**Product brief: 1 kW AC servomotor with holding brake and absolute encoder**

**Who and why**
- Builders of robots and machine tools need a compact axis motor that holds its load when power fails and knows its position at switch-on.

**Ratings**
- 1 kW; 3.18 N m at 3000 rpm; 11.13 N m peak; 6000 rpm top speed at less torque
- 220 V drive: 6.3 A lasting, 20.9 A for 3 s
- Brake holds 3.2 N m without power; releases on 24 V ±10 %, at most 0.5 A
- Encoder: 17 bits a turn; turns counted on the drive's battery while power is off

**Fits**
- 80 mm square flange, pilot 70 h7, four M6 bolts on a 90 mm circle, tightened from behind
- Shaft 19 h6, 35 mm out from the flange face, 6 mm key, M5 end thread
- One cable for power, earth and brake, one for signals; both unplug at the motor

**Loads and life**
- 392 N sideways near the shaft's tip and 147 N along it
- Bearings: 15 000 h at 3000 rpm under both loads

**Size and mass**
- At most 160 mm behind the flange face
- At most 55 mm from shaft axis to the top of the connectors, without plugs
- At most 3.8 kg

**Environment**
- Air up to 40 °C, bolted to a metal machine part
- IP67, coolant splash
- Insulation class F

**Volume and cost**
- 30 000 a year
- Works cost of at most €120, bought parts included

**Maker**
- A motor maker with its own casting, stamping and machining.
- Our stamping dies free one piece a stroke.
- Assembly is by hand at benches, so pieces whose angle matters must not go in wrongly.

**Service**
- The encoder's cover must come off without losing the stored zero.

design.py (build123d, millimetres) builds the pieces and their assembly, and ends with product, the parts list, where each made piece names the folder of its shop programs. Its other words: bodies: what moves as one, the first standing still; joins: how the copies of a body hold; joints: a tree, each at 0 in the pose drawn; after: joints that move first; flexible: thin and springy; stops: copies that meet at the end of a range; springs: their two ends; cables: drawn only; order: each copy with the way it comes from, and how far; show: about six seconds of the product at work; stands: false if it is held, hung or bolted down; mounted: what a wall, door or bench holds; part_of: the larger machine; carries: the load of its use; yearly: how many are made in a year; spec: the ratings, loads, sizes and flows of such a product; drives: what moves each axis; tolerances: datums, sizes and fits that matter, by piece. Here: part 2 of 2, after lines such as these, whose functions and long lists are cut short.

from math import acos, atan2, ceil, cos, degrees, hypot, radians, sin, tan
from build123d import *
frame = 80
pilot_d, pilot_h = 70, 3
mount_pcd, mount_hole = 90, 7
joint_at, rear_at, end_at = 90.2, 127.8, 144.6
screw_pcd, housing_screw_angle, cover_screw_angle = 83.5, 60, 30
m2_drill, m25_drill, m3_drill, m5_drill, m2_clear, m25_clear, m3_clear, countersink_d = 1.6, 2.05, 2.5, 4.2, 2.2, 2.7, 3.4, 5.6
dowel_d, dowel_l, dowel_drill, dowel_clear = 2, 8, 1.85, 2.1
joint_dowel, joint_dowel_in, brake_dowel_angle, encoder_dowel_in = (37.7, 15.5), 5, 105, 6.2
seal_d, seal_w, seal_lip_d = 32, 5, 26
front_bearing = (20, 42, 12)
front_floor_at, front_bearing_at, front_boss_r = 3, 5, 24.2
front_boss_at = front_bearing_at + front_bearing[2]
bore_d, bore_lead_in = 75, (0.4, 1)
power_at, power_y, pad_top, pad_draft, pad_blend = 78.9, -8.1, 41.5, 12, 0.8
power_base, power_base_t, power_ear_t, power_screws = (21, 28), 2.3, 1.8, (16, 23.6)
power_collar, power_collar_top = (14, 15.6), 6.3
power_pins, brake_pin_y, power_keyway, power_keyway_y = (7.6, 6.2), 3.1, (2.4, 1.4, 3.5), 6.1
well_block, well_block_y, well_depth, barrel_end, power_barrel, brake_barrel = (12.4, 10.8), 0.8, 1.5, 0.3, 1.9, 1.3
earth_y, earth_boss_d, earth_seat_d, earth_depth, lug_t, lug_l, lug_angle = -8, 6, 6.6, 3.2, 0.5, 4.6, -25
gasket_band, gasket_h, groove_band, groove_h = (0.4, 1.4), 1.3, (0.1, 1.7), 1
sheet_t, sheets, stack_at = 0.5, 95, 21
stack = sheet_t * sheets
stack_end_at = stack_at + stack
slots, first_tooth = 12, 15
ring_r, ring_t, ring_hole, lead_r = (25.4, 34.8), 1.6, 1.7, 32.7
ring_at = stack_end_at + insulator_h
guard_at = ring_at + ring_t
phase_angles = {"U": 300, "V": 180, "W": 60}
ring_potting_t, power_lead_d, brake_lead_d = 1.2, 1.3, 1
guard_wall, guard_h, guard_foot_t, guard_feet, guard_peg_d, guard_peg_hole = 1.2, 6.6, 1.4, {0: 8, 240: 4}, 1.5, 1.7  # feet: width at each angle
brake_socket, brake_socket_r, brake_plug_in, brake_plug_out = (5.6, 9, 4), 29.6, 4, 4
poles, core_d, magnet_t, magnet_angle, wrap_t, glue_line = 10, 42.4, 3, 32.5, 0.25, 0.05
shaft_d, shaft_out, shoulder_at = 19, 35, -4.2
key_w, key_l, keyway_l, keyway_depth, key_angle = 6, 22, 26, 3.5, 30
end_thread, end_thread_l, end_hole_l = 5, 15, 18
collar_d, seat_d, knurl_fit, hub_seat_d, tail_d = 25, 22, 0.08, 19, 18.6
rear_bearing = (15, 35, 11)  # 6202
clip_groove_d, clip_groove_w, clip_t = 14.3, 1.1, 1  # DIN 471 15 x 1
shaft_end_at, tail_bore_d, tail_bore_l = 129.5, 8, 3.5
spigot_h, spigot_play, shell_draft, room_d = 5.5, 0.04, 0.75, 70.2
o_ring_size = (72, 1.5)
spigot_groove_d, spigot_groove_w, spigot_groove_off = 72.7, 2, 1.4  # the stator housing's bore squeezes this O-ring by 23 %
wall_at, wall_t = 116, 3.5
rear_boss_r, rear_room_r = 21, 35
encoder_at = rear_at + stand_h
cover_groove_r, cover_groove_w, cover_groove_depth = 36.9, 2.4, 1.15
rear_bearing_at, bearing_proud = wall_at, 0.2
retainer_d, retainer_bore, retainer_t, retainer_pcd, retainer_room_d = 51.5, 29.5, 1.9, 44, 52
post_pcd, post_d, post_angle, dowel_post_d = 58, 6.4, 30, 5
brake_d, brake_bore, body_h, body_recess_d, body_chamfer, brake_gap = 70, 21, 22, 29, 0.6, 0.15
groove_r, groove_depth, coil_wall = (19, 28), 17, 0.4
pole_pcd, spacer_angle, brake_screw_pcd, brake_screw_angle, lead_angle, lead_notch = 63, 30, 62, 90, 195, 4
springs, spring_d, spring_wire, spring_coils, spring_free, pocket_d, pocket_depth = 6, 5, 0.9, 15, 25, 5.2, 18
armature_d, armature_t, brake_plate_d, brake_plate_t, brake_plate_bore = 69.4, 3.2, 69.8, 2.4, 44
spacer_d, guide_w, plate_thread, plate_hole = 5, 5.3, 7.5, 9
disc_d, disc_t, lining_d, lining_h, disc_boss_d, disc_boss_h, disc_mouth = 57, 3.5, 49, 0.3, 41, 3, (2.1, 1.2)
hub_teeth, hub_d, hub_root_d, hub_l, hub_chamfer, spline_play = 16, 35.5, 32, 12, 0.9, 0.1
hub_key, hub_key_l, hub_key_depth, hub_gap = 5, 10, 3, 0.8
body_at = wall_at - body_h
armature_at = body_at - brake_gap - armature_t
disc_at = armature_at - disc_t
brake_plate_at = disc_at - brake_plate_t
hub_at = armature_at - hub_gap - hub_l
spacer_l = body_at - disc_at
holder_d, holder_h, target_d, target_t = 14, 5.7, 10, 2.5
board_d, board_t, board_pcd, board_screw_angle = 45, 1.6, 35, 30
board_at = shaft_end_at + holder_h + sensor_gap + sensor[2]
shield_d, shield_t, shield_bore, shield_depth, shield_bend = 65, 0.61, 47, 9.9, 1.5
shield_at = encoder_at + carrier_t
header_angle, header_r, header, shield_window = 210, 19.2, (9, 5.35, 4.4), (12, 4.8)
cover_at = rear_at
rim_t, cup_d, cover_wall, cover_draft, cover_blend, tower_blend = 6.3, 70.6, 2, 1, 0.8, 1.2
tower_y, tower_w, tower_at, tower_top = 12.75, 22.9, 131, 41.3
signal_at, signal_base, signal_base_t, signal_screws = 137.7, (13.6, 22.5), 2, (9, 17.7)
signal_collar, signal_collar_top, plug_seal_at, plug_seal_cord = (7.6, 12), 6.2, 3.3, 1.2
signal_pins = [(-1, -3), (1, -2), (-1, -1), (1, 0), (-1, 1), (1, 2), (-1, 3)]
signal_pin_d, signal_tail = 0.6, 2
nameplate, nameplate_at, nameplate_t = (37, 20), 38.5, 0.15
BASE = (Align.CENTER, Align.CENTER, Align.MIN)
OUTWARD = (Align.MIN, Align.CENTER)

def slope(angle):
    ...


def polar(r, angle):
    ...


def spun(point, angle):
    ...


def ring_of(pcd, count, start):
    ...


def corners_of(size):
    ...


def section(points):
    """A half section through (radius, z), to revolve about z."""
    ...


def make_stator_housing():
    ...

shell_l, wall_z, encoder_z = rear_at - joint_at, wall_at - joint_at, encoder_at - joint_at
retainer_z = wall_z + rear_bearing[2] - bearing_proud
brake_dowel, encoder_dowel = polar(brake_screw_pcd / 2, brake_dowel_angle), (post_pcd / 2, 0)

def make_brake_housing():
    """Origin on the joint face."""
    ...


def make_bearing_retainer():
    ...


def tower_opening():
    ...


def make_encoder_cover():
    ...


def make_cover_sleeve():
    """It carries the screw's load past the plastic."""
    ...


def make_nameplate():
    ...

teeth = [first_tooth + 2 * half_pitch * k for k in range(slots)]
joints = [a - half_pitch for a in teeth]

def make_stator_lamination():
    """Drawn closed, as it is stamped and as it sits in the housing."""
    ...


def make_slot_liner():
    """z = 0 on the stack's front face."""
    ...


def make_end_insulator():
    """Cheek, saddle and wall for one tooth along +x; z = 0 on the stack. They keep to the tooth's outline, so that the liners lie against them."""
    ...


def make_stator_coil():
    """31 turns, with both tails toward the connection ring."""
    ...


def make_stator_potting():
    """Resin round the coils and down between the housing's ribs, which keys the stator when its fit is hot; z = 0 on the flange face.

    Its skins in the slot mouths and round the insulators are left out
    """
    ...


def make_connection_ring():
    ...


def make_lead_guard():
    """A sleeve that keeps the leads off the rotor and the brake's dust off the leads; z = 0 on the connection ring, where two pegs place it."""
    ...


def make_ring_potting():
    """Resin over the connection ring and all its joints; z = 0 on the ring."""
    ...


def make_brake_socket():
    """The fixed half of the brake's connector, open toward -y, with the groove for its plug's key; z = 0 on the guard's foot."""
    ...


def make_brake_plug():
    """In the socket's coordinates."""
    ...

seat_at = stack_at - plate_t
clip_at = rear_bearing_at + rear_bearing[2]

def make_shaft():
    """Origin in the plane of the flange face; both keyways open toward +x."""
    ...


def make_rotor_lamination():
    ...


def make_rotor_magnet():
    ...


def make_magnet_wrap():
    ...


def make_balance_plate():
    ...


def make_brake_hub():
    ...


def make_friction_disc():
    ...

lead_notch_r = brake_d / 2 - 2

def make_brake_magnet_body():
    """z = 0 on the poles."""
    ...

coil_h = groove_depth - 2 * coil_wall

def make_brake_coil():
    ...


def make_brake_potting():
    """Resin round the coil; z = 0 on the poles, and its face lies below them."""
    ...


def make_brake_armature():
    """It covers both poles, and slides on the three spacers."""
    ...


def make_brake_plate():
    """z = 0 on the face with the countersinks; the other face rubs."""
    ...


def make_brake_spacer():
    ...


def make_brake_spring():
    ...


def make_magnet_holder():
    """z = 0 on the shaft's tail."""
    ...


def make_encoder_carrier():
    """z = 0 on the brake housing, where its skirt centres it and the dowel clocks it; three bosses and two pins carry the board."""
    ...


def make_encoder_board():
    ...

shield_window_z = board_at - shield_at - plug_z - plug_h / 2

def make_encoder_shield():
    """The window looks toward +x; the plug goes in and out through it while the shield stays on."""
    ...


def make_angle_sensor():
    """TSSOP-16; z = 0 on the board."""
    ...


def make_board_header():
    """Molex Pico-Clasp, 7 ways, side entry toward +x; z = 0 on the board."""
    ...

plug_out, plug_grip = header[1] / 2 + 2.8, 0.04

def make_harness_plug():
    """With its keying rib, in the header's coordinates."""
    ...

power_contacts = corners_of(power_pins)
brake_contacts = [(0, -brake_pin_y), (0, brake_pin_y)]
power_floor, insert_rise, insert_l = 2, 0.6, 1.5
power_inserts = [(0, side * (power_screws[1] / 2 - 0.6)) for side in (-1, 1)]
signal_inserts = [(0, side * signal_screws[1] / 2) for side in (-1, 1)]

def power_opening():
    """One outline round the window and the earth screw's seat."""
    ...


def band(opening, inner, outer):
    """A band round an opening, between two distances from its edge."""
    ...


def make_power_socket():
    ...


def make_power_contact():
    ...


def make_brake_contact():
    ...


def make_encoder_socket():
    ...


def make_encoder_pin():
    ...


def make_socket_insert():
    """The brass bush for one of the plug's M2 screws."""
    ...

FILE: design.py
def make_plug_seal():
    """The green ring, 0.3 under the encoder socket's collar so that it clings; z = 0 in its middle."""
    with BuildPart() as seal:
        with BuildSketch():
            RectangleRounded(signal_collar[0] + 1.6, signal_collar[1] + 1.6, 2.8)
        extrude(amount=plug_seal_cord / 2, both=True)
        fillet([e for e in seal.edges() if abs(e.center().Z) > 0.1], 0.5)
        with BuildSketch():
            RectangleRounded(signal_collar[0] - 0.3, signal_collar[1] - 0.3, 1.85)
        extrude(amount=plug_seal_cord, both=True, mode=Mode.SUBTRACT)
    return seal.part


def gasket(opening):
    """A moulded ring, drawn before it is squeezed; z = 0 on the face under the socket."""
    with BuildPart() as seal:
        with BuildSketch(Plane.XY.offset(groove_h / 2)):
            add(band(opening, *gasket_band))
        extrude(amount=gasket_h / 2, both=True)
        fillet([e for e in seal.edges() if abs(e.center().Z - groove_h / 2) > 0.1], 0.35)
    return seal.part


def make_power_gasket():
    return gasket(power_opening())


def make_encoder_gasket():
    return gasket(tower_opening())


def make_earth_lug():
    """A solder tag with locking teeth; it points to +y."""
    with BuildPart() as lug:
        with BuildSketch():
            Circle(2.9)
            RectangleRounded(2.2, lug_l, 0.6, align=(Align.CENTER, Align.MIN))
            Circle(1.6, mode=Mode.SUBTRACT)
            with PolarLocations(1.6, 8):
                Rectangle(1.2, 0.5, mode=Mode.SUBTRACT)
        extrude(amount=lug_t)
    return lug.part


# ---------------------------------------------------------------- standard parts

def cap_screw(length):
    """ISO 4762 M3."""
    with BuildPart() as screw:
        revolve(section([(0, -length), (1.15, -length), (1.5, 0.35 - length), (1.5, 0), (2.75, 0), (2.75, 2.7), (2.5, 3), (0, 3)]), Axis.Z)
        with BuildSketch(Plane.XY.offset(3)):
            RegularPolygon(1.25, 6, major_radius=False)
        extrude(amount=-1.6, mode=Mode.SUBTRACT)
    return screw.part


def button_screw(length):
    """ISO 7380 M3."""
    with BuildPart() as screw:
        revolve(section([(0, -length), (1.15, -length), (1.5, 0.35 - length), (1.5, 0), (2.85, 0), (2.85, 1.65, 1.3), (0, 1.65)]), Axis.Z)
        with BuildSketch(Plane.XY.offset(1.65)):
            RegularPolygon(1, 6, major_radius=False)
        extrude(amount=-1.1, mode=Mode.SUBTRACT)
    return screw.part


def countersunk_screw(length):
    """ISO 10642 M2.5."""
    with BuildPart() as screw:
        revolve(section([(0, -length), (1, -length), (1.25, 0.25 - length), (1.25, 1.25 - countersink_d / 2), (countersink_d / 2, 0), (0, 0)]), Axis.Z)
        with BuildSketch():
            RegularPolygon(0.75, 6, major_radius=False)
        extrude(amount=-1.1, mode=Mode.SUBTRACT)
    return screw.part


def make_dowel():
    with BuildPart() as pin:
        Cylinder(dowel_d / 2, dowel_l, align=BASE)
        chamfer(pin.edges().filter_by(GeomType.CIRCLE), 0.2)
    return pin.part


def pan_screw(d, length, head, high, point=0.25):
    """ISO 7045, or a tapping screw with a longer point."""
    with BuildPart() as screw:
        revolve(section([(0, -length), (d / 2 - min(point, 0.4 * d), -length), (d / 2, point - length), (d / 2, 0), (head / 2, 0), (head / 2, high, 0.55 * high), (0, high)]), Axis.Z)
        with BuildSketch(Plane.XY.offset(high)):
            Rectangle(0.55 * head, 0.14 * head)
            Rectangle(0.14 * head, 0.55 * head)
        extrude(amount=-0.6 * high, mode=Mode.SUBTRACT)
    return screw.part


def bearing_inner(size):
    bore, outside, w = size
    r, land = bore / 2, bore / 2 + 0.16 * (outside - bore)
    with BuildPart() as ring:
        revolve(section([(r + 0.4, 0), (land, 0), (land, w), (r + 0.4, w), (r, w - 0.4), (r, 0.4)]), Axis.Z)
        with Locations((0, 0, w / 2)):
            Torus((bore + outside) / 4, 0.14 * (outside - bore) + 0.02, mode=Mode.SUBTRACT)
    return ring.part


def bearing_outer(size):
    """The outer ring with balls, cage and both seals as one."""
    bore, outside, w = size
    r, lip, land = outside / 2, bore / 2 + 0.16 * (outside - bore) + 0.05, outside / 2 - 0.15 * (outside - bore)
    with BuildPart() as ring:
        revolve(section([(lip, 0.4), (land, 0.4), (land, 0), (r - 0.4, 0), (r, 0.4), (r, w - 0.4), (r - 0.4, w), (land, w), (land, w - 0.4), (lip, w - 0.4)]), Axis.Z)
        with Locations((0, 0, w / 2)):
            Torus((bore + outside) / 4, 0.14 * (outside - bore))
    return ring.part


def make_shaft_seal():
    """Drawn free: 0.2 over its seat, and its lip 0.4 under the shaft. The lip looks outward, so that water presses it on."""
    r, outer = front_bearing[0] / 2, seal_d / 2 + 0.1
    with BuildPart() as seal:
        revolve(section([(r + 0.7, seal_w), (outer - 0.4, seal_w), (outer, seal_w - 0.4), (outer, 0), (outer - 1.5, 0), (outer - 1.5, seal_w - 1.3), (r + 1.8, seal_w - 1.3),
                         (r + 2, 0.8), (r + 0.6, 0.6), (r - 0.2, 1.6), (r + 0.7, seal_w - 1.4)]), Axis.Z)
    return seal.part


def make_wave_washer():
    """Three waves, drawn 0.1 into the floor and into the bearing; z = 0 on the floor."""
    t, high = 0.45, front_bearing_at - front_floor_at + 0.2
    wave = lambda r: Edge.make_spline([Vector(*polar(r, a), (high - t) * (1 + cos(radians(3 * a))) / 2 - 0.1) for a in range(0, 360, 15)], periodic=True, parameters=list(range(25)))
    with BuildPart() as washer:
        add(Solid.extrude(Face.make_surface_from_curves(wave(17), wave(20.5)), (0, 0, t)))
    return washer.part


def make_retaining_ring():
    """DIN 471 15 x 1."""
    with BuildPart() as clip:
        with BuildSketch():
            with Locations((-0.5, 0)):
                Circle(clip_groove_d / 2 + 1.7)
            with Locations((8.6, 0)):
                RectangleRounded(4, 8, 1.5)
            Circle(clip_groove_d / 2, mode=Mode.SUBTRACT)
            Rectangle(12, 1.4, align=OUTWARD, mode=Mode.SUBTRACT)
            with Locations((8.8, -2.3), (8.8, 2.3)):
                Circle(0.85, mode=Mode.SUBTRACT)
        extrude(amount=clip_t)
    return clip.part


def o_ring(bore, cord):
    with BuildPart() as ring:
        Torus((bore + cord) / 2, cord / 2)
    return ring.part


def make_shaft_key():
    """DIN 6885 form B with a jacking hole; x = 0 on the keyway's floor."""
    with BuildPart() as key:
        Box(key_w, key_w, key_l, align=(Align.MIN, Align.CENTER, Align.MIN))
        chamfer(key.edges(), 0.3)
        with Locations(Plane.YZ), Locations((0, 6)):
            Hole(3 / 2)
    return key.part


def make_hub_key():
    """DIN 6885 form A; x = 0 on the keyway's floor."""
    with BuildPart() as key:
        with BuildSketch(Plane.YZ):
            SlotOverall(hub_key_l, hub_key, rotation=90)
        extrude(amount=hub_key)
    return key.part


def make_encoder_magnet():
    with BuildPart() as magnet:
        Cylinder(target_d / 2, target_t, align=BASE)
        chamfer(magnet.edges().filter_by(GeomType.CIRCLE), 0.2)
    return magnet.part


# ---------------------------------------------------------------- places

axis_z = frame / 2
FRONTWARD = Rot(0, 180, 0)


def at(station, angle=0, spot=(0, 0)):
    """A place on the motor's axis, or at a spot of its section, turned about the axis."""
    return Location(Plane.YZ.offset(station)) * Pos(spot[0], spot[1] + axis_z) * Rot(0, 0, angle)


def on_rotor(station, angle=0):
    return at(station, key_angle + angle)


on_pad = Pos(power_at, power_y, axis_z + pad_top)
on_tower = Pos(signal_at, tower_y, axis_z + tower_top)
on_lug = on_pad * Pos(0, earth_y, -earth_depth) * Rot(0, 0, lug_angle)
on_guard = at(guard_at + guard_foot_t, spot=(brake_socket_r, 0))
on_header = at(board_at, header_angle) * Pos(header_r, 0) * Rot(180, 0, 0)

if __name__ == "__main__":
    stator_sheet, rotor_sheet, liner, insulator, coil = make_stator_lamination(), make_rotor_lamination(), make_slot_liner(), make_end_insulator(), make_stator_coil()
    magnet, balance_plate, spring, spacer = make_rotor_magnet(), make_balance_plate(), make_brake_spring(), make_brake_spacer()
    sleeve, dowel, o_ring_72, retainer_screw = make_cover_sleeve(), make_dowel(), o_ring(*o_ring_size), button_screw(8)
    power_contact, brake_contact, pin, insert = make_power_contact(), make_brake_contact(), make_encoder_pin(), make_socket_insert()
    housing_screw, cover_screw, brake_screw, shield_screw, plate_screw = cap_screw(45), cap_screw(12), cap_screw(10), cap_screw(8), countersunk_screw(16)
    socket_screw, tapping_screw = pan_screw(2, 4, 4, 1.6), pan_screw(2, 8, 3.8, 1.66, 1.6)
    assembly = Compound(children=[
        at(0) * make_stator_housing(),  # Stator housing-1
        at(joint_at) * make_brake_housing(),  # Brake housing-1
        at(cover_at) * make_encoder_cover(),  # Encoder cover-1
        *[at(cover_at, spot=p) * sleeve for p in ring_of(screw_pcd, 4, cover_screw_angle)],  # Cover sleeve
        at(rear_at - cover_groove_depth / 2) * o_ring_72,  # Cover O-ring-1
        at(joint_at - spigot_groove_off - spigot_groove_w / 2) * o_ring_72,  # Housing O-ring-1
        at(joint_at - joint_dowel_in, spot=joint_dowel) * dowel,  # Dowel-1
        at(wall_at + wall_t - dowel_l, spot=brake_dowel) * dowel,  # Dowel-2
        at(encoder_at - encoder_dowel_in, spot=encoder_dowel) * dowel,  # Dowel-3
        *[at(rear_at, spot=p) * housing_screw for p in ring_of(screw_pcd, 4, housing_screw_angle)],  # Housing screw
        *[at(cover_at + rim_t, spot=p) * cover_screw for p in ring_of(screw_pcd, 4, cover_screw_angle)],  # Cover screw, thread lock
        Pos(nameplate_at, -frame / 2, axis_z) * Rot(90, 0, 0) * make_nameplate(),  # Nameplate-1
        *[at(stack_at + k * sheet_t) * stator_sheet for k in range(sheets)],  # Stator lamination
        *[at(stack_at, a) * liner for a in joints],  # Slot liner
        *[place * insulator for a in teeth for place in (at(stack_at, a) * Rot(180, 0, 0), at(stack_end_at, a))],  # End insulator
        *[at(stack_at + stack / 2, a) * coil for a in teeth],  # Stator coil
        at(0) * make_stator_potting(),  # Stator potting-1
        at(ring_at) * make_connection_ring(),  # Connection ring-1
        at(guard_at) * make_lead_guard(),  # Lead guard-1
        at(guard_at) * make_ring_potting(),  # Ring potting-1
        on_guard * make_brake_socket(),  # Brake socket-1
        on_guard * make_brake_plug(),  # Brake plug-1
        on_rotor(0) * make_shaft(),  # Shaft-1
        on_rotor(-shaft_out) * Pos(shaft_d / 2 - keyway_depth, 0) * make_shaft_key(),  # Shaft key-1
        *[on_rotor(stack_at + k * sheet_t) * rotor_sheet for k in range(sheets)],  # Rotor lamination
        *[on_rotor(stack_at, k * 360 / poles) * magnet for k in range(poles)],  # Rotor magnet
        on_rotor(stack_at) * make_magnet_wrap(),  # Magnet wrap-1
        *[on_rotor(station) * balance_plate for station in (seat_at, stack_end_at)],  # Balance plate
        at(-pilot_h) * make_shaft_seal(),  # Shaft seal-1
        at(front_floor_at) * make_wave_washer(),  # Wave washer-1
        at(front_bearing_at) * bearing_outer(front_bearing),  # Front bearing outer ring-1
        at(front_bearing_at) * bearing_inner(front_bearing),  # Front bearing inner ring-1
        at(rear_bearing_at) * bearing_outer(rear_bearing),  # Rear bearing outer ring-1
        at(rear_bearing_at) * bearing_inner(rear_bearing),  # Rear bearing inner ring-1
        on_rotor(clip_at) * make_retaining_ring(),  # Retaining ring-1
        at(clip_at) * make_bearing_retainer(),  # Bearing retainer-1
        *[at(clip_at + retainer_t, spot=p) * retainer_screw for p in ring_of(retainer_pcd, 3, 0)],  # Retainer screw, thread lock
        on_rotor(hub_at + hub_l / 2) * Pos(hub_seat_d / 2 - hub_key_depth, 0) * make_hub_key(),  # Hub key-1
        on_rotor(hub_at) * make_brake_hub(),  # Brake hub-1
        on_rotor(disc_at) * make_friction_disc(),  # Friction disc-1
        at(body_at) * make_brake_magnet_body(),  # Brake magnet body-1
        at(body_at + groove_depth - coil_h) * make_brake_coil(),  # Brake coil-1
        at(body_at) * make_brake_potting(),  # Brake potting-1
        *[at(body_at - brake_gap, spot=p) * spring for p in ring_of(pole_pcd, springs, 0)],  # Brake spring
        at(armature_at) * make_brake_armature(),  # Brake armature-1
        *[at(disc_at, spot=p) * spacer for p in ring_of(pole_pcd, 3, spacer_angle)],  # Brake spacer
        at(brake_plate_at) * make_brake_plate(),  # Brake plate-1
        *[at(brake_plate_at, spot=p) * FRONTWARD * plate_screw for p in ring_of(pole_pcd, 3, spacer_angle)],  # Plate screw, thread lock
        *[at(wall_at + wall_t, spot=p) * brake_screw for p in ring_of(brake_screw_pcd, 3, brake_screw_angle)],  # Brake screw, thread lock
        on_rotor(shaft_end_at) * make_magnet_holder(),  # Magnet holder-1
        on_rotor(shaft_end_at) * cap_screw(8),  # Holder screw, thread lock-1
        on_rotor(shaft_end_at + holder_h - target_t) * make_encoder_magnet(),  # Encoder magnet-1
        at(encoder_at) * make_encoder_carrier(),  # Encoder carrier-1
        at(board_at + board_t) * FRONTWARD * make_encoder_board(),  # Encoder board-1
        at(board_at) * FRONTWARD * make_angle_sensor(),  # Angle sensor-1
        on_header * make_board_header(),  # Board header-1
        on_header * make_harness_plug(),  # Harness plug-1
        *[at(board_at + board_t, spot=p) * tapping_screw for p in ring_of(board_pcd, 3, board_screw_angle)],  # Board screw
        at(shield_at, header_angle) * make_encoder_shield(),  # Encoder shield-1
        *[at(shield_at + shield_t, spot=p) * shield_screw for p in ring_of(post_pcd, 3, post_angle)],  # Shield screw, thread lock
        on_pad * make_power_gasket(),  # Power gasket-1
        on_pad * make_power_socket(),  # Power socket-1
        *[on_pad * Pos(*p) * power_contact for p in power_contacts],  # Power contact
        *[on_pad * Pos(*p) * brake_contact for p in brake_contacts],  # Brake contact
        *[on_pad * Pos(*p, power_ear_t) * socket_screw for p in corners_of(power_screws)],  # Power socket screw, thread lock
        on_lug * make_earth_lug(),  # Earth lug-1
        on_lug * Pos(0, 0, lug_t) * pan_screw(3, 4, 5.6, 2.4),  # Earth screw-1
        on_tower * make_encoder_gasket(),  # Encoder gasket-1
        on_tower * make_encoder_socket(),  # Encoder socket-1
        *[on_tower * Pos(*p) * pin for p in signal_pins],  # Encoder pin
        on_tower * Pos(0, 0, plug_seal_at) * make_plug_seal(),  # Plug seal-1
        *[on_tower * Pos(*p, signal_base_t) * tapping_screw for p in corners_of(signal_screws)],  # Encoder socket screw
        *[on_pad * Pos(*p, power_base_t + insert_rise - insert_l) * insert for p in power_inserts],  # Power socket insert
        *[on_tower * Pos(*p, signal_base_t + insert_rise - insert_l) * insert for p in signal_inserts],  # Encoder socket insert
    ])


# ---------------------------------------------------------------- wiring

def lead(d, finish, points):
    """A wire through (station, y, height over the axis), bent at each corner to over three diameters."""
    way = [Vector(x, y, axis_z + v) for x, y, v in points]
    legs = [(b - a).normalized() for a, b in zip(way, way[1:])]
    through = [(way[0], legs[0])]
    for corner, before, after in zip(way[1:], legs, legs[1:]):
        reach = max(3.15 * d * slope(before.get_angle(after) / 2), 1.2)
        through += [(corner - before * reach, before), (corner + after * reach, after)]
    through.append((way[-1], legs[-1]))
    return {"d": d, "finish": finish, "through": [["frame", [round(v, 2) for v in p], [round(v, 3) for v in t]] for p, t in through]}


def lane(station, r, start, end):
    """Points along an arc about the motor's axis."""
    steps = ceil(abs(end - start) / 15)
    return [(station, *polar(r, start + (end - start) * k / steps)) for k in range(steps + 1)]


# The leads lie in lanes round the guard, the phases in the rear ones and the brake's in the front ones; the earth lead has a loop, so that it tears last
phase_lane_at, phase_lane_r, brake_lane_at, coil_lane_r = 82.9, 29, 79.5, 35.6
brake_way_at = guard_at + guard_foot_t + brake_socket[2] / 2
earth_tail, u_tail, v_tail, w_tail = [(power_at + x, power_y + y, pad_top - barrel_end) for x, y in power_contacts]
earth_loop = [(75.4, -11, 38.2), (80.5, -8.9, 33.2), (81.3, -11.1, 26.2), (81, -17.6, 21), (81, -24.7, 14.3), (81, -30.8, 20), (81.1, -23.4, 27.6), (81.5, -13.7, 32.3)]
lug_tip = (80.7, -12.3, pad_top - earth_depth)


def phase_lead(phase, finish, points):
    """From its contact, along its lane and down to its pad on the connection ring."""
    pad = polar(lead_r, phase_angles[phase])
    return lead(power_lead_d, finish, [*points, (phase_lane_at, *pad), (guard_at, *pad)])


def brake_lead(side, drop, start):
    """From its contact, down through the window and along its lane into the brake's socket."""
    y, end = brake_socket_r + side, brake_socket[1] / 2
    tail = (power_at, power_y + side * brake_pin_y, pad_top - barrel_end)
    return lead(brake_lead_d, "blue plastic", [tail, *drop, *lane(brake_lane_at, y - 0.6, start, 35), (brake_way_at, y, end + 4), (brake_way_at, y, end)])


def coil_lead(side):
    """From the brake's coil, through the notches of armature and plate and round the guard to the brake's plug."""
    outer, inner = [spun((r, 0.7 * side), lead_angle) for r in (lead_notch_r + 0.3, groove_r[1] - coil_wall)]
    turn_at, lane_at, y, end = body_at + groove_depth / 2, brake_way_at + 0.6 * side, brake_socket_r + side, -brake_socket[1] / 2 - brake_plug_out
    return lead(brake_lead_d, "blue plastic", [(turn_at, *inner), (turn_at, *outer), (lane_at, *outer), *lane(lane_at, coil_lane_r, lead_angle + 20, 315), (brake_way_at, y, end - 5), (brake_way_at, y, end)])


def signal_lead(k, finish):
    """From the plug, round the shield and up the tower to pin k."""
    r, plug_at, (x, y) = 32.6 - 0.8 * k, shield_at + shield_window_z, signal_pins[k]
    x, y, side = signal_at + x, tower_y + y, 3 - k
    start, turn = spun((header_r + plug_out, side), header_angle), spun((r, side), header_angle)
    return lead(0.7, finish, [(plug_at, *start), (plug_at, *turn), *lane(x, r, header_angle - 15 + 2 * side, degrees(acos(y / r))), (x, y, tower_top - signal_tail)])


# ---------------------------------------------------------------- the product

copy_counts = {"Stator lamination": sheets, "Rotor lamination": sheets, "Slot liner": slots, "Stator coil": slots, "Rotor magnet": poles, "Balance plate": 2, "End insulator": 2 * slots,
               "Housing screw": 4, "Cover screw, thread lock": 4, "Cover sleeve": 4, "Brake spring": springs, "Brake spacer": 3,
               "Plate screw, thread lock": 3, "Brake screw, thread lock": 3, "Retainer screw, thread lock": 3, "Board screw": 3, "Shield screw, thread lock": 3, "Dowel": 3,
               "Power contact": 4, "Brake contact": 2, "Encoder pin": len(signal_pins), "Power socket screw, thread lock": 4, "Encoder socket screw": 4,
               "Power socket insert": 2, "Encoder socket insert": 2}


def copies(*pieces):
    return [f"{piece}-{k + 1}" for piece in pieces for k in range(copy_counts.get(piece, 1))]


def joined(piece, other, how):
    return [[copy, other, how] for copy in copies(piece)]


def bonded(piece):
    names = copies(piece)
    return [[a, b, "glue"] for a, b in zip(names, names[1:])]


def put(what, way=None, travel=0):
    names = what if isinstance(what, list) else [what] if what[0] == "@" or what[-1].isdigit() else copies(what)
    return {"put": names, "from": way, "travel": travel} if way else {"put": names}


def stacked(piece):
    first, *rest = copies(piece)
    return [put(first), *[put(sheet, REAR, 5) for sheet in rest]]


def in_place(name, how):
    return {"put": [name], "in_place": how}


REAR, FRONT, ABOVE = [1, 0, 0], [-1, 0, 0], [0, 0, 1]
KEYWARD = [0, *polar(1, key_angle)]
PAINT, BLACK, PHOSPHATED = "#333e50 paint", "blackened steel", "#6b6d70 steel"
POWER_SOCKET = "keyed flanged servo power socket with crimp contacts, 4 x 250 V, 15 A lasting and 25 A for 10 s, + 2 for the brake, 125 C, IP67"
ENCODER_SOCKET = "flanged servo signal socket with moulded-in contacts, 7 x 30 V 1 A, IP67"
shaft_tip = [-shaft_out, 0, axis_z]
spring_spots = [(y, axis_z + v) for y, v in ring_of(pole_pcd, springs, 0)]
front_insulators, rear_insulators = copies("End insulator")[::2], copies("End insulator")[1::2]


product = {
    "name": "AC servomotor 1 kW, 3.18 N m, with holding brake 3.2 N m and absolute encoder",
    "yearly": 30000,
    "pieces": {
        "Stator housing": {"folder": "stator_housing", "material": "aluminium A380", "finish": PAINT},
        "Brake housing": {"folder": "brake_housing", "material": "aluminium A380", "finish": PAINT},
        "Encoder cover": {"folder": "encoder_cover", "material": "PBT-GF30", "finish": "#333e50 plastic"},
        "Cover sleeve": {"folder": "cover_sleeve", "material": "stainless steel 303", "finish": "stainless steel"},
        "Power gasket": {"folder": "power_gasket", "material": "silicone", "finish": "black rubber"},
        "Encoder gasket": {"folder": "encoder_gasket", "material": "silicone", "finish": "black rubber"},
        "Plug seal": {"folder": "plug_seal", "material": "silicone", "finish": "#1fa862 plastic"},
        "Nameplate": {"folder": "nameplate", "material": "PET", "finish": "#2b2d36 plastic"},
        "Stator lamination": {"folder": "stator_lamination", "material": "electrical steel M400-50A", "finish": "steel"},
        "End insulator": {"folder": "end_insulator", "material": "PPS-GF40", "finish": "#d8cf9a plastic"},  # class F, and V0 by nature
        "Lead guard": {"folder": "lead_guard", "material": "PBT-GF30 V0", "finish": "#d8cf9a plastic"},
        "Connection ring": {"folder": "connection_ring", "material": "FR4", "finish": "green plastic"},
        "Shaft": {"folder": "shaft", "material": "alloy steel 42CrMo4", "finish": "steel"},
        "Rotor lamination": {"folder": "rotor_lamination", "material": "electrical steel M400-50A", "finish": "steel"},
        "Balance plate": {"folder": "balance_plate", "material": "stainless steel 304", "finish": "stainless steel"},
        "Brake hub": {"folder": "brake_hub", "material": "sintered steel", "finish": "steel"},
        "Friction disc": {"folder": "friction_disc", "material": "bakelite", "finish": "#5a4632 plastic"},
        "Brake magnet body": {"folder": "brake_magnet_body", "material": "sintered steel", "finish": PHOSPHATED},
        "Brake armature": {"folder": "brake_armature", "material": "steel DC01", "finish": PHOSPHATED},
        "Brake plate": {"folder": "brake_plate", "material": "steel DC01", "finish": PHOSPHATED},
        "Brake spacer": {"folder": "brake_spacer", "material": "free-cutting steel 11SMnPb30", "finish": "zinc steel"},
        "Brake spring": {"folder": "brake_spring", "material": "spring steel", "finish": "steel"},
        "Bearing retainer": {"folder": "bearing_retainer", "material": "steel DC01", "finish": "zinc steel"},
        "Magnet holder": {"folder": "magnet_holder", "material": "brass C360", "finish": "brass"},
        "Encoder carrier": {"folder": "encoder_carrier", "material": "PBT-GF30", "finish": "black plastic"},
        "Encoder board": {"folder": "encoder_board", "material": "FR4", "finish": "green plastic"},
        "Encoder shield": {"folder": "encoder_shield", "material": "steel DC01", "finish": "zinc steel"},
        "Stator coil": {"bought": "enamelled copper wire 0.85 mm class F, 31 turns wound on the tooth, with two crimped pins", "material": "copper", "finish": "copper", "grams": 21},
        "Slot liner": {"bought": "slot insulation film 0.25 x 51.5 class F, creased to the slot", "material": "PET", "finish": "#efe9d6 plastic", "grams": 0.5},
        "Brake coil": {"bought": "self-bonding enamelled copper wire 0.265 mm, 1480 turns, taped, 68 ohm, 24 V 8.5 W", "material": "copper", "finish": "copper", "grams": 110},
        "Brake potting": {"bought": "epoxy potting resin, class F", "material": "resin", "finish": "black plastic", "grams": 4},
        "Stator potting": {"bought": "filled epoxy potting resin, class F", "material": "resin", "finish": "#8a5a2b plastic", "grams": 48},
        "Ring potting": {"bought": "filled epoxy potting resin, class F", "material": "resin", "finish": "#8a5a2b plastic", "grams": 3},
        "Brake socket": {"bought": "keyed wire-to-wire socket, 2 ways at 2 mm, 50 V 3 A, 125 C", "material": "PA6", "finish": "white plastic", "grams": 0.3},
        "Brake plug": {"bought": "keyed wire-to-wire plug, 2 ways at 2 mm, 50 V 3 A, 125 C", "material": "PA6", "finish": "white plastic", "grams": 0.2},
        "Rotor magnet": {"bought": "NdFeB N45SH arc magnet 47.5 x 13 x 3, nickel plated", "material": "neodymium", "finish": "nickel", "grams": 13.5},
        "Magnet wrap": {"bought": "glass banding tape with epoxy, 0.25 mm", "material": "glass fibre", "finish": "#b9c48a plastic", "grams": 3.2},
        "Encoder magnet": {"bought": "NdFeB N35SH disc magnet 10 x 2.5, magnetised across its diameter, 150 C, nickel plated", "material": "neodymium", "finish": "nickel", "grams": 1.5},  # set in heat-cured epoxy
        "Angle sensor": {"bought": "MT6835 magnetic absolute angle encoder chip, TSSOP-16, 3.3 V, read to 17 bits", "material": "epoxy", "finish": "black plastic", "grams": 0.1},
        "Board header": {"bought": "Molex Pico-Clasp 202396-0707 socket, 7 ways 1 A, 105 C", "material": "PA6", "finish": "#e8e0c8 plastic", "grams": 0.3},
        "Harness plug": {"bought": "Molex Pico-Clasp keyed plug, 7 ways 1 A, 105 C", "material": "PA6", "finish": "white plastic", "grams": 0.2},
        # Both bearings are ordered with two FKM seals (2RS), normal clearance and polyurea grease for 150 C
        "Front bearing outer ring": {"bought": "BEARING 6004"},
        "Front bearing inner ring": {"bought": "BEARING 6004"},
        "Rear bearing outer ring": {"bought": "BEARING 6202"},
        "Rear bearing inner ring": {"bought": "BEARING 6202"},
        "Wave washer": {"bought": "wave spring washer 34 x 41 x 0.45 for a 42 mm bearing, 3 waves, free height 3.8, 90 N at 2", "material": "spring steel", "finish": BLACK, "grams": 1.5, "flexible": True},
        "Retaining ring": {"bought": "DIN 471 circlip 15 x 1", "material": "spring steel", "finish": BLACK, "grams": 0.7, "flexible": True},
        "Shaft seal": {"bought": "rotary shaft lip seal 20 x 32 x 5 FKM", "material": "rubber FKM", "finish": "black rubber", "grams": 4},
        "Housing O-ring": {"bought": "ORING 72x1.5", "material": "rubber FKM"},
        "Cover O-ring": {"bought": "ORING 72x1.5", "material": "rubber FKM"},
        "Shaft key": {"bought": "DIN 6885 B parallel key 6 x 6 x 22 with a jacking hole", "material": "steel C45", "finish": "#55575a steel", "grams": 5.8},
        "Hub key": {"bought": "DIN 6885 A parallel key 5 x 5 x 10", "material": "steel C45", "finish": "steel", "grams": 1.8},
        "Power socket": {"bought": POWER_SOCKET, "material": "PBT-GF30 V0", "finish": "black plastic", "grams": 2.3},
        "Power contact": {"bought": POWER_SOCKET, "material": "phosphor bronze", "finish": "gold", "grams": 0.17},
        "Brake contact": {"bought": POWER_SOCKET, "material": "phosphor bronze", "finish": "tin", "grams": 0.06},
        "Encoder socket": {"bought": ENCODER_SOCKET, "material": "PBT-GF30 V0", "finish": "black plastic", "grams": 0.9},
        "Encoder pin": {"bought": ENCODER_SOCKET, "material": "brass C260", "finish": "gold", "grams": 0.02},
        "Power socket insert": {"bought": POWER_SOCKET, "material": "brass C360", "finish": "brass", "grams": 0.05},
        "Encoder socket insert": {"bought": ENCODER_SOCKET, "material": "brass C360", "finish": "brass", "grams": 0.05},
        "Earth lug": {"bought": "earth solder tag M3 with locking teeth, tinned", "material": "brass C260", "finish": "tin", "grams": 0.1},
        "Dowel": {"bought": "ISO2338 2x8"},
        "Earth screw": {"bought": "ISO7045 M3x4"},
        "Housing screw": {"bought": "ISO4762 M3x45", "finish": BLACK},
        "Cover screw, thread lock": {"bought": "ISO4762 M3x12", "finish": BLACK},
        "Brake screw, thread lock": {"bought": "ISO4762 M3x10", "finish": BLACK},
        "Plate screw, thread lock": {"bought": "ISO10642 M2.5x16", "finish": BLACK},
        "Retainer screw, thread lock": {"bought": "ISO7380 M3x8", "finish": BLACK},
        "Shield screw, thread lock": {"bought": "ISO4762 M3x8", "finish": BLACK},  # 0.25 N m only, since they clamp the carrier
        "Holder screw, thread lock": {"bought": "ISO4762 M3x8", "material": "stainless steel 304", "finish": "stainless steel"},
        "Board screw": {"bought": "TAPPING 2x8", "finish": BLACK},
        "Power socket screw, thread lock": {"bought": "ISO7045 M2x4", "finish": BLACK},
        "Encoder socket screw": {"bought": "TAPPING 2x8", "finish": BLACK},
    },
    "bodies": {
        "frame": ["Stator housing-1"],
        "rotor": copies("Shaft", "Shaft key", "Rotor lamination", "Rotor magnet", "Magnet wrap", "Balance plate", "Front bearing inner ring", "Rear bearing inner ring",
                        "Retaining ring", "Hub key", "Brake hub", "Magnet holder", "Holder screw, thread lock", "Encoder magnet"),
        "armature": ["Brake armature-1"],
        "disc": ["Friction disc-1"],
    },
    "joins": [
        *bonded("Stator lamination"), *joined("Stator lamination", "Stator housing-1", "press"),
        # Insulators and liners are trapped by the wire, and bonded by the potting
        *[[copy, f"Stator lamination-{k}", "glue"] for k, end in ((1, front_insulators), (sheets, rear_insulators)) for copy in end],
        *[[liner, coil, "glue"] for liner, coil in zip(copies("Slot liner"), copies("Stator coil"))],
        *[[coil, insulator, "tie"] for coil, insulator in zip(copies("Stator coil"), rear_insulators)], *joined("Stator coil", "Connection ring-1", "solder"),
        *joined("Stator coil", "Stator potting-1", "glue"), ["Stator potting-1", "Stator housing-1", "glue"],
        ["Ring potting-1", "Connection ring-1", "glue"], ["Lead guard-1", "Ring potting-1", "glue"], ["Brake socket-1", "Lead guard-1", "glue"],
        ["Dowel-1", "Stator housing-1", "press"], ["Dowel-2", "Brake housing-1", "press"], ["Dowel-3", "Brake housing-1", "press"],
        *bonded("Rotor lamination"), *joined("Rotor lamination", "Shaft-1", "press"), *joined("Balance plate", "Shaft-1", "press"),
        # The magnets are glued to all laminations, between their nibs
        *[join for other in copies("Balance plate", "Magnet wrap") for join in joined("Rotor magnet", other, "glue")],
        *[[copy, "Shaft-1", "press"] for copy in copies("Front bearing inner ring", "Rear bearing inner ring", "Brake hub", "Shaft key", "Hub key")],
        ["Retaining ring-1", "Shaft-1", "snap"], ["Encoder magnet-1", "Magnet holder-1", "glue"],
        ["Shaft seal-1", "Stator housing-1", "press"], ["Nameplate-1", "Stator housing-1", "glue"],
        ["Brake coil-1", "Brake potting-1", "glue"], ["Brake potting-1", "Brake magnet body-1", "glue"],
        ["Angle sensor-1", "Encoder board-1", "solder"], ["Board header-1", "Encoder board-1", "solder"],
        ["Harness plug-1", "Board header-1", "press"], ["Brake plug-1", "Brake socket-1", "press"],  # friction locks
        # The plug seal is stretched over its collar
        ["Plug seal-1", "Encoder socket-1", "press"],
    ],
    "joints": [
        {"name": "shaft", "type": "hinge", "on": "frame", "moves": "rotor", "at": [0, 0, axis_z], "axis": REAR, "after": {"release": brake_gap, "float": brake_gap / 2}},
        {"name": "release", "type": "slide", "on": "frame", "moves": "armature", "at": [armature_at, 0, axis_z], "axis": REAR, "range": [0, brake_gap]},
        {"name": "float", "type": "slide", "on": "rotor", "moves": "disc", "at": [disc_at, 0, axis_z], "axis": REAR, "range": [0, brake_gap], "after": {"release": brake_gap}},
    ],
    "stops": [
        {"joint": "release", "at": 0, "between": ["Brake armature-1", "Friction disc-1"]},
        {"joint": "release", "at": brake_gap, "between": ["Brake armature-1", "Brake magnet body-1"]},
        {"joint": "float", "at": 0, "between": ["Friction disc-1", "Brake plate-1"]},
        {"joint": "float", "at": brake_gap, "between": ["Friction disc-1", "Brake armature-1"]},
    ],
    "springs": [{"copy": copy, "from": ["armature", [body_at - brake_gap, *spot]], "to": ["frame", [body_at + pocket_depth, *spot]]} for copy, spot in zip(copies("Brake spring"), spring_spots)],
    "drives": [{"joint": "shaft", "by": ["Stator coil-1", "Rotor magnet-1"], "rated": 3.18, "peak": 11.13, "speed": 3000 * 6, "brake": True}],  # rated speed; it reaches twice that at less torque
    # Rails, all from the drive and its fuses in their cabinet; it trips on overload, and its stop input cuts the phases and the brake's supply:
    #   phases U, V, W: 220 V, 6.3 A rated, 20.9 A for 3 s; power socket 2, 1, 3 -> white, black and red ETFE leads 0.6 mm2, 600 V -> connection ring -> twelve coils in star
    #   protective earth: power socket 4 -> yellow-green lead -> tag and screw in the stator housing
    #   brake: 24 V 0.35 A from the drive's brake relay and its surge suppressor; power socket A, B -> two blue ETFE leads, 600 V -> brake socket and plug -> brake coil
    #   encoder: 5 V 0.1 A on encoder socket 1, 2; battery 3.6 V on 3, 4; RS-485 on 5, 6; screen on 7, earthed at the drive and kept off 0 V -> harness and its plug -> encoder board
    "cables": [
        phase_lead("U", "white plastic", [u_tail, (75.3, -5, 38.4), (80.7, -6.7, 34), (83.1, -9.7, 28.7), *lane(phase_lane_at, phase_lane_r, 130, 280)]),
        phase_lead("V", "black plastic", [v_tail, (82.8, -11.5, 33.1), *lane(phase_lane_at, lead_r, 130, 160)]),
        phase_lead("W", "red plastic", [w_tail, (82.8, -4.6, 33.3), (phase_lane_at, *polar(lead_r, 80))]),
        lead(power_lead_d, "#9acd32 plastic", [earth_tail, *earth_loop, lug_tip]),
        brake_lead(1, [(78.9, -5, 38), (79.7, -4.1, 30.4)], 80), brake_lead(-1, [(78.9, -11.2, 37.5), (79.4, -10.5, 31.9), (79.4, -7.4, 27.9)], 90),
        coil_lead(1), coil_lead(-1),
        *[signal_lead(k, f"{colour} plastic") for k, colour in enumerate(("red", "black", "brown", "grey", "blue", "yellow", "green"))],
    ],
    "order": [
        # The hinges are opened for winding and closed again, which changes no piece's place in the end
        {"group": "stator", "steps": [
            *stacked("Stator lamination"), put(front_insulators, FRONT, 10), put(rear_insulators, REAR, 10), put("Slot liner", REAR, stack + 15),
            *[in_place(coil, "wound") for coil in copies("Stator coil")]]},
        {"group": "rotor core", "steps": stacked("Rotor lamination")},

        {"group": "rotor", "steps": [
            put("Shaft-1"), put("Balance plate-1", REAR, 113), put("@rotor core", REAR, 113), put("Rotor magnet", REAR, 113), put("Balance plate-2", REAR, 65),
            in_place("Magnet wrap-1", "wound"), put(copies("Front bearing inner ring", "Front bearing outer ring"), FRONT, 60), put("Hub key-1", KEYWARD, 10), put("Brake hub-1", REAR, 45)]},
        {"group": "brake", "steps": [
            put("Brake magnet body-1"), put("Brake coil-1", FRONT, 15), in_place("Brake potting-1", "poured"), put("Brake spring", FRONT, 15), put("Brake spacer", FRONT, 10),
            put("Brake armature-1", FRONT, 12), put("Friction disc-1", FRONT, 10), put("Brake plate-1", FRONT, 10), put("Plate screw, thread lock", FRONT, 20)]},
        {"group": "rear end", "steps": [
            put("Brake housing-1"), put("Dowel-2", REAR, 18), put("Dowel-3", REAR, 8), put("@brake", FRONT, 35), put("Brake screw, thread lock", REAR, 25),
            put("Housing O-ring-1", FRONT, 8)]},
        # The brake was closed on a mandrel that centres its disc. The hub is turned into mesh on the bench, in view and with no press at work; the bearing follows
        {"group": "rotor unit", "steps": [
            put("@rotor"), put("@rear end", REAR, 50), put(copies("Rear bearing inner ring", "Rear bearing outer ring"), REAR, 16), put("Retaining ring-1", REAR, 8),
            put("Bearing retainer-1", REAR, 8), put("Retainer screw, thread lock", REAR, 14)]},
        {"group": "power socket", "steps": [
            put(copies("Power socket", "Power contact", "Brake contact", "Power socket insert")), put("Power gasket-1", [0, 0, -1], 6)]},
        {"group": "encoder socket", "steps": [
            put(copies("Encoder socket", "Encoder pin", "Encoder socket insert")), put("Plug seal-1", ABOVE, 8), put("Encoder gasket-1", [0, 0, -1], 6)]},
        {"group": "cover", "steps": [
            put("Encoder cover-1"), put("@encoder socket", ABOVE, 8), put("Encoder socket screw", ABOVE, 14), put("Cover sleeve", REAR, 12)]},
        {"group": "board", "steps": [put("Encoder board-1"), put(copies("Angle sensor", "Board header"), FRONT, 6)]},
        {"group": "encoder", "steps": [put("Encoder carrier-1"), put("@board", REAR, 8), put("Board screw", REAR, 10)]},
        put("Stator housing-1"), put("Dowel-1", REAR, 8), put("@stator", REAR, 80), in_place("Stator potting-1", "poured"), put("Connection ring-1", REAR, 18), put("Lead guard-1", REAR, 18),
        # The socket comes with its leads crimped on. They are joined, laid round the guard and potted while the housing is open and empty
        put("Earth lug-1", ABOVE, 8), put("Earth screw-1", ABOVE, 12), put("@power socket", ABOVE, 8), put("Power socket screw, thread lock", ABOVE, 14),
        put("Brake socket-1", REAR, 14), in_place("Ring potting-1", "poured"),
        # The brake's leads let its plug go in while the joint is still 50 open
        put("Wave washer-1", REAR, 90), {"put": ["Brake plug-1"], "path": [[0, 0, -brake_plug_in - 0.5], [14, 0, 0]]}, put("@rotor unit", REAR, 130), put("Housing screw", REAR, 50),
        put("Magnet holder-1", REAR, 8), put("Holder screw, thread lock-1", REAR, 18), put("Encoder magnet-1", REAR, 6),
        put("@encoder", REAR, 12), put("Encoder shield-1", REAR, 14), put("Shield screw, thread lock", REAR, 22), put("Harness plug-1", [0, *polar(1, header_angle)], 30),
        put("Cover O-ring-1", REAR, 18), put("@cover", REAR, 18), put("Cover screw, thread lock", REAR, 26),
        put("Shaft seal-1", FRONT, 42), put("Shaft key-1", KEYWARD, 10), put("Nameplate-1", [0, -1, 0], 5),
    ],
    "show": [
        {"move": {"release": brake_gap}, "seconds": 0.3}, {"move": {"float": brake_gap / 2}, "seconds": 0.1},
        {"move": {"shaft": 90}, "seconds": 0.7}, {"move": {"shaft": 1170}, "seconds": 2.4, "steady": True}, {"move": {"shaft": 720}, "seconds": 1.6},
        {"move": {"float": 0}, "seconds": 0.1}, {"move": {"release": 0}, "seconds": 0.6},
    ],
    "tolerances": {
        "Stator housing": {"general": "ISO 2768-mK", "datums": [[0, pilot_d / 2 + 2, 0], [pilot_d / 2, 0, -pilot_h / 2]], "features": [
            {"at": [pilot_d / 2, 0, -pilot_h / 2], "size": "h7", "ra": 1.6}, {"at": [0, 0, front_bearing_at + 5], "d": front_bearing[1], "size": "H7", "position": 0.03, "ra": 0.8},
            {"at": [0, 0, stack_at + stack / 2], "d": bore_d, "size": "H7", "position": 0.03, "ra": 1.6}, {"at": [0, 0, 0], "d": seal_d, "size": "H8", "position": 0.05, "ra": 1.6},
            {"at": [0, front_bearing[1] / 2 - 2, front_floor_at], "place": 0.05}, {"at": [0, frame / 2 - 1, joint_at], "place": 0.05}]},
        "Brake housing": {"general": "ISO 2768-mK", "datums": [[0, frame / 2 - 1, 0], [(bore_d - spigot_play) / 2, 0, 1 - spigot_h]], "features": [
            {"at": [(bore_d - spigot_play) / 2, 0, 1 - spigot_h], "size": "h6"}, {"at": [spigot_groove_d / 2, 0, -spigot_groove_off - 1], "size": "h9", "ra": 1.6},
            {"at": [0, 0, wall_z + 5], "d": rear_bearing[1], "size": "H7", "position": 0.03, "ra": 0.8}, {"at": [0, 0, wall_z - 5], "d": room_d, "size": "H9"},
            {"at": [0, rear_boss_r + 3, wall_z], "place": 0.03}, {"at": [0, rear_boss_r - 1.5, retainer_z], "place": 0.05},
            {"at": [cover_groove_r, 0, shell_l - cover_groove_depth], "place": 0.05}, {"at": [0, frame / 2 - 1.2, shell_l], "place": 0.05}]},
        "Shaft": {"general": "ISO 2768-mK", "datums": [[tail_d / 2 - 0.5, 0, rear_bearing_at], [-front_bearing[0] / 2, 0, front_bearing_at + 5], [-rear_bearing[0] / 2, 0, rear_bearing_at + 5]], "features": [
            {"at": [-shaft_d / 2, 0, -shaft_out / 2], "size": "h6", "position": 0.02, "ra": 0.8},
            {"at": [-front_bearing[0] / 2, 0, front_bearing_at + 5], "size": [-0.008, 0.001], "ra": 0.4},  # 20 k5, and the seal's track
            {"at": [-rear_bearing[0] / 2, 0, rear_bearing_at + 5], "size": [-0.004, 0.004], "position": 0.01, "ra": 0.8},  # 15 k5
            {"at": [-hub_seat_d / 2, 0, hub_at + hub_l / 2], "size": [-0.005, 0.004], "position": 0.02, "ra": 0.8},  # 19 n5
            {"at": [-clip_groove_d / 2, 0, clip_at + clip_groove_w / 2], "size": "h11"},
            {"at": [shaft_d / 2 - 1, 0, keyway_l - shaft_out], "size": [-0.012, 0.018]},  # 6 P9
            {"at": [hub_seat_d / 2 - 1, 0, hub_at + (hub_l + hub_key_l) / 2], "size": [-0.012, 0.018]},  # 5 P9
            {"at": [collar_d / 2 - 1.5, 0, front_boss_at], "place": 0.05}, {"at": [-seat_d / 2 + 0.8, 0, hub_at], "place": 0.05}, {"at": [tail_bore_d / 2 + 1.5, 0, shaft_end_at], "place": 0.05}]},
        "Brake hub": {"general": "ISO 2768-mK", "features": [{"at": [-hub_seat_d / 2, 0, hub_l / 2], "size": "H5", "ra": 0.8}]},
        # These three set the brake's gap
        "Brake spacer": {"general": "ISO 2768-mK", "datums": [[spacer_d / 2 - 0.5, 0, 0]], "features": [{"at": [spacer_d / 2 - 0.5, 0, spacer_l], "place": 0.01}]},
        "Brake armature": {"general": "ISO 2768-mK", "datums": [[lining_d / 2, 0, 0]], "features": [{"at": [lining_d / 2, 0, armature_t], "place": 0.01}]},
        "Friction disc": {"general": "ISO 2768-mK", "datums": [[disc_d / 2 - 2, 0, disc_t]], "features": [{"at": [disc_d / 2 - 2, 0, 0], "place": 0.02}]},
        "Brake magnet body": {"general": "ISO 2768-mK", "datums": [[groove_r[0] - 2, 0, body_h]], "features": [
            {"at": [groove_r[0] - 2, 0, 0], "place": 0.03}, {"at": [pole_pcd / 2, 0, pocket_depth], "place": 0.1}]},
    },
    "carries": [{"on": ["Shaft-1"], "newtons": 392}],
    "stands": False,
    "mounted": ["Stator housing-1"],
    "part_of": "servo axis of a robot or machine tool",
    "spec": {
        "size": [shaft_out + end_at, frame, axis_z + pad_top + power_collar_top],
        "grams": 3300,
        "volts": 220, "watts": 1000, "ip": 67, "rpm": 6000,
        "mates": [["Stator housing-1", f"PCD {mount_pcd}"], ["Shaft-1", f"M{end_thread}"]],
        "loads": [{"on": "Shaft-1", "newtons": 392, "way": [0, 0, -1], "at": [2 - shaft_out, 0, axis_z - shaft_d / 2]},
                  {"on": "Shaft-1", "newtons": 147, "way": REAR, "at": shaft_tip},
                  {"joint": "shaft", "newton_metres": 11.13}],
    },
}
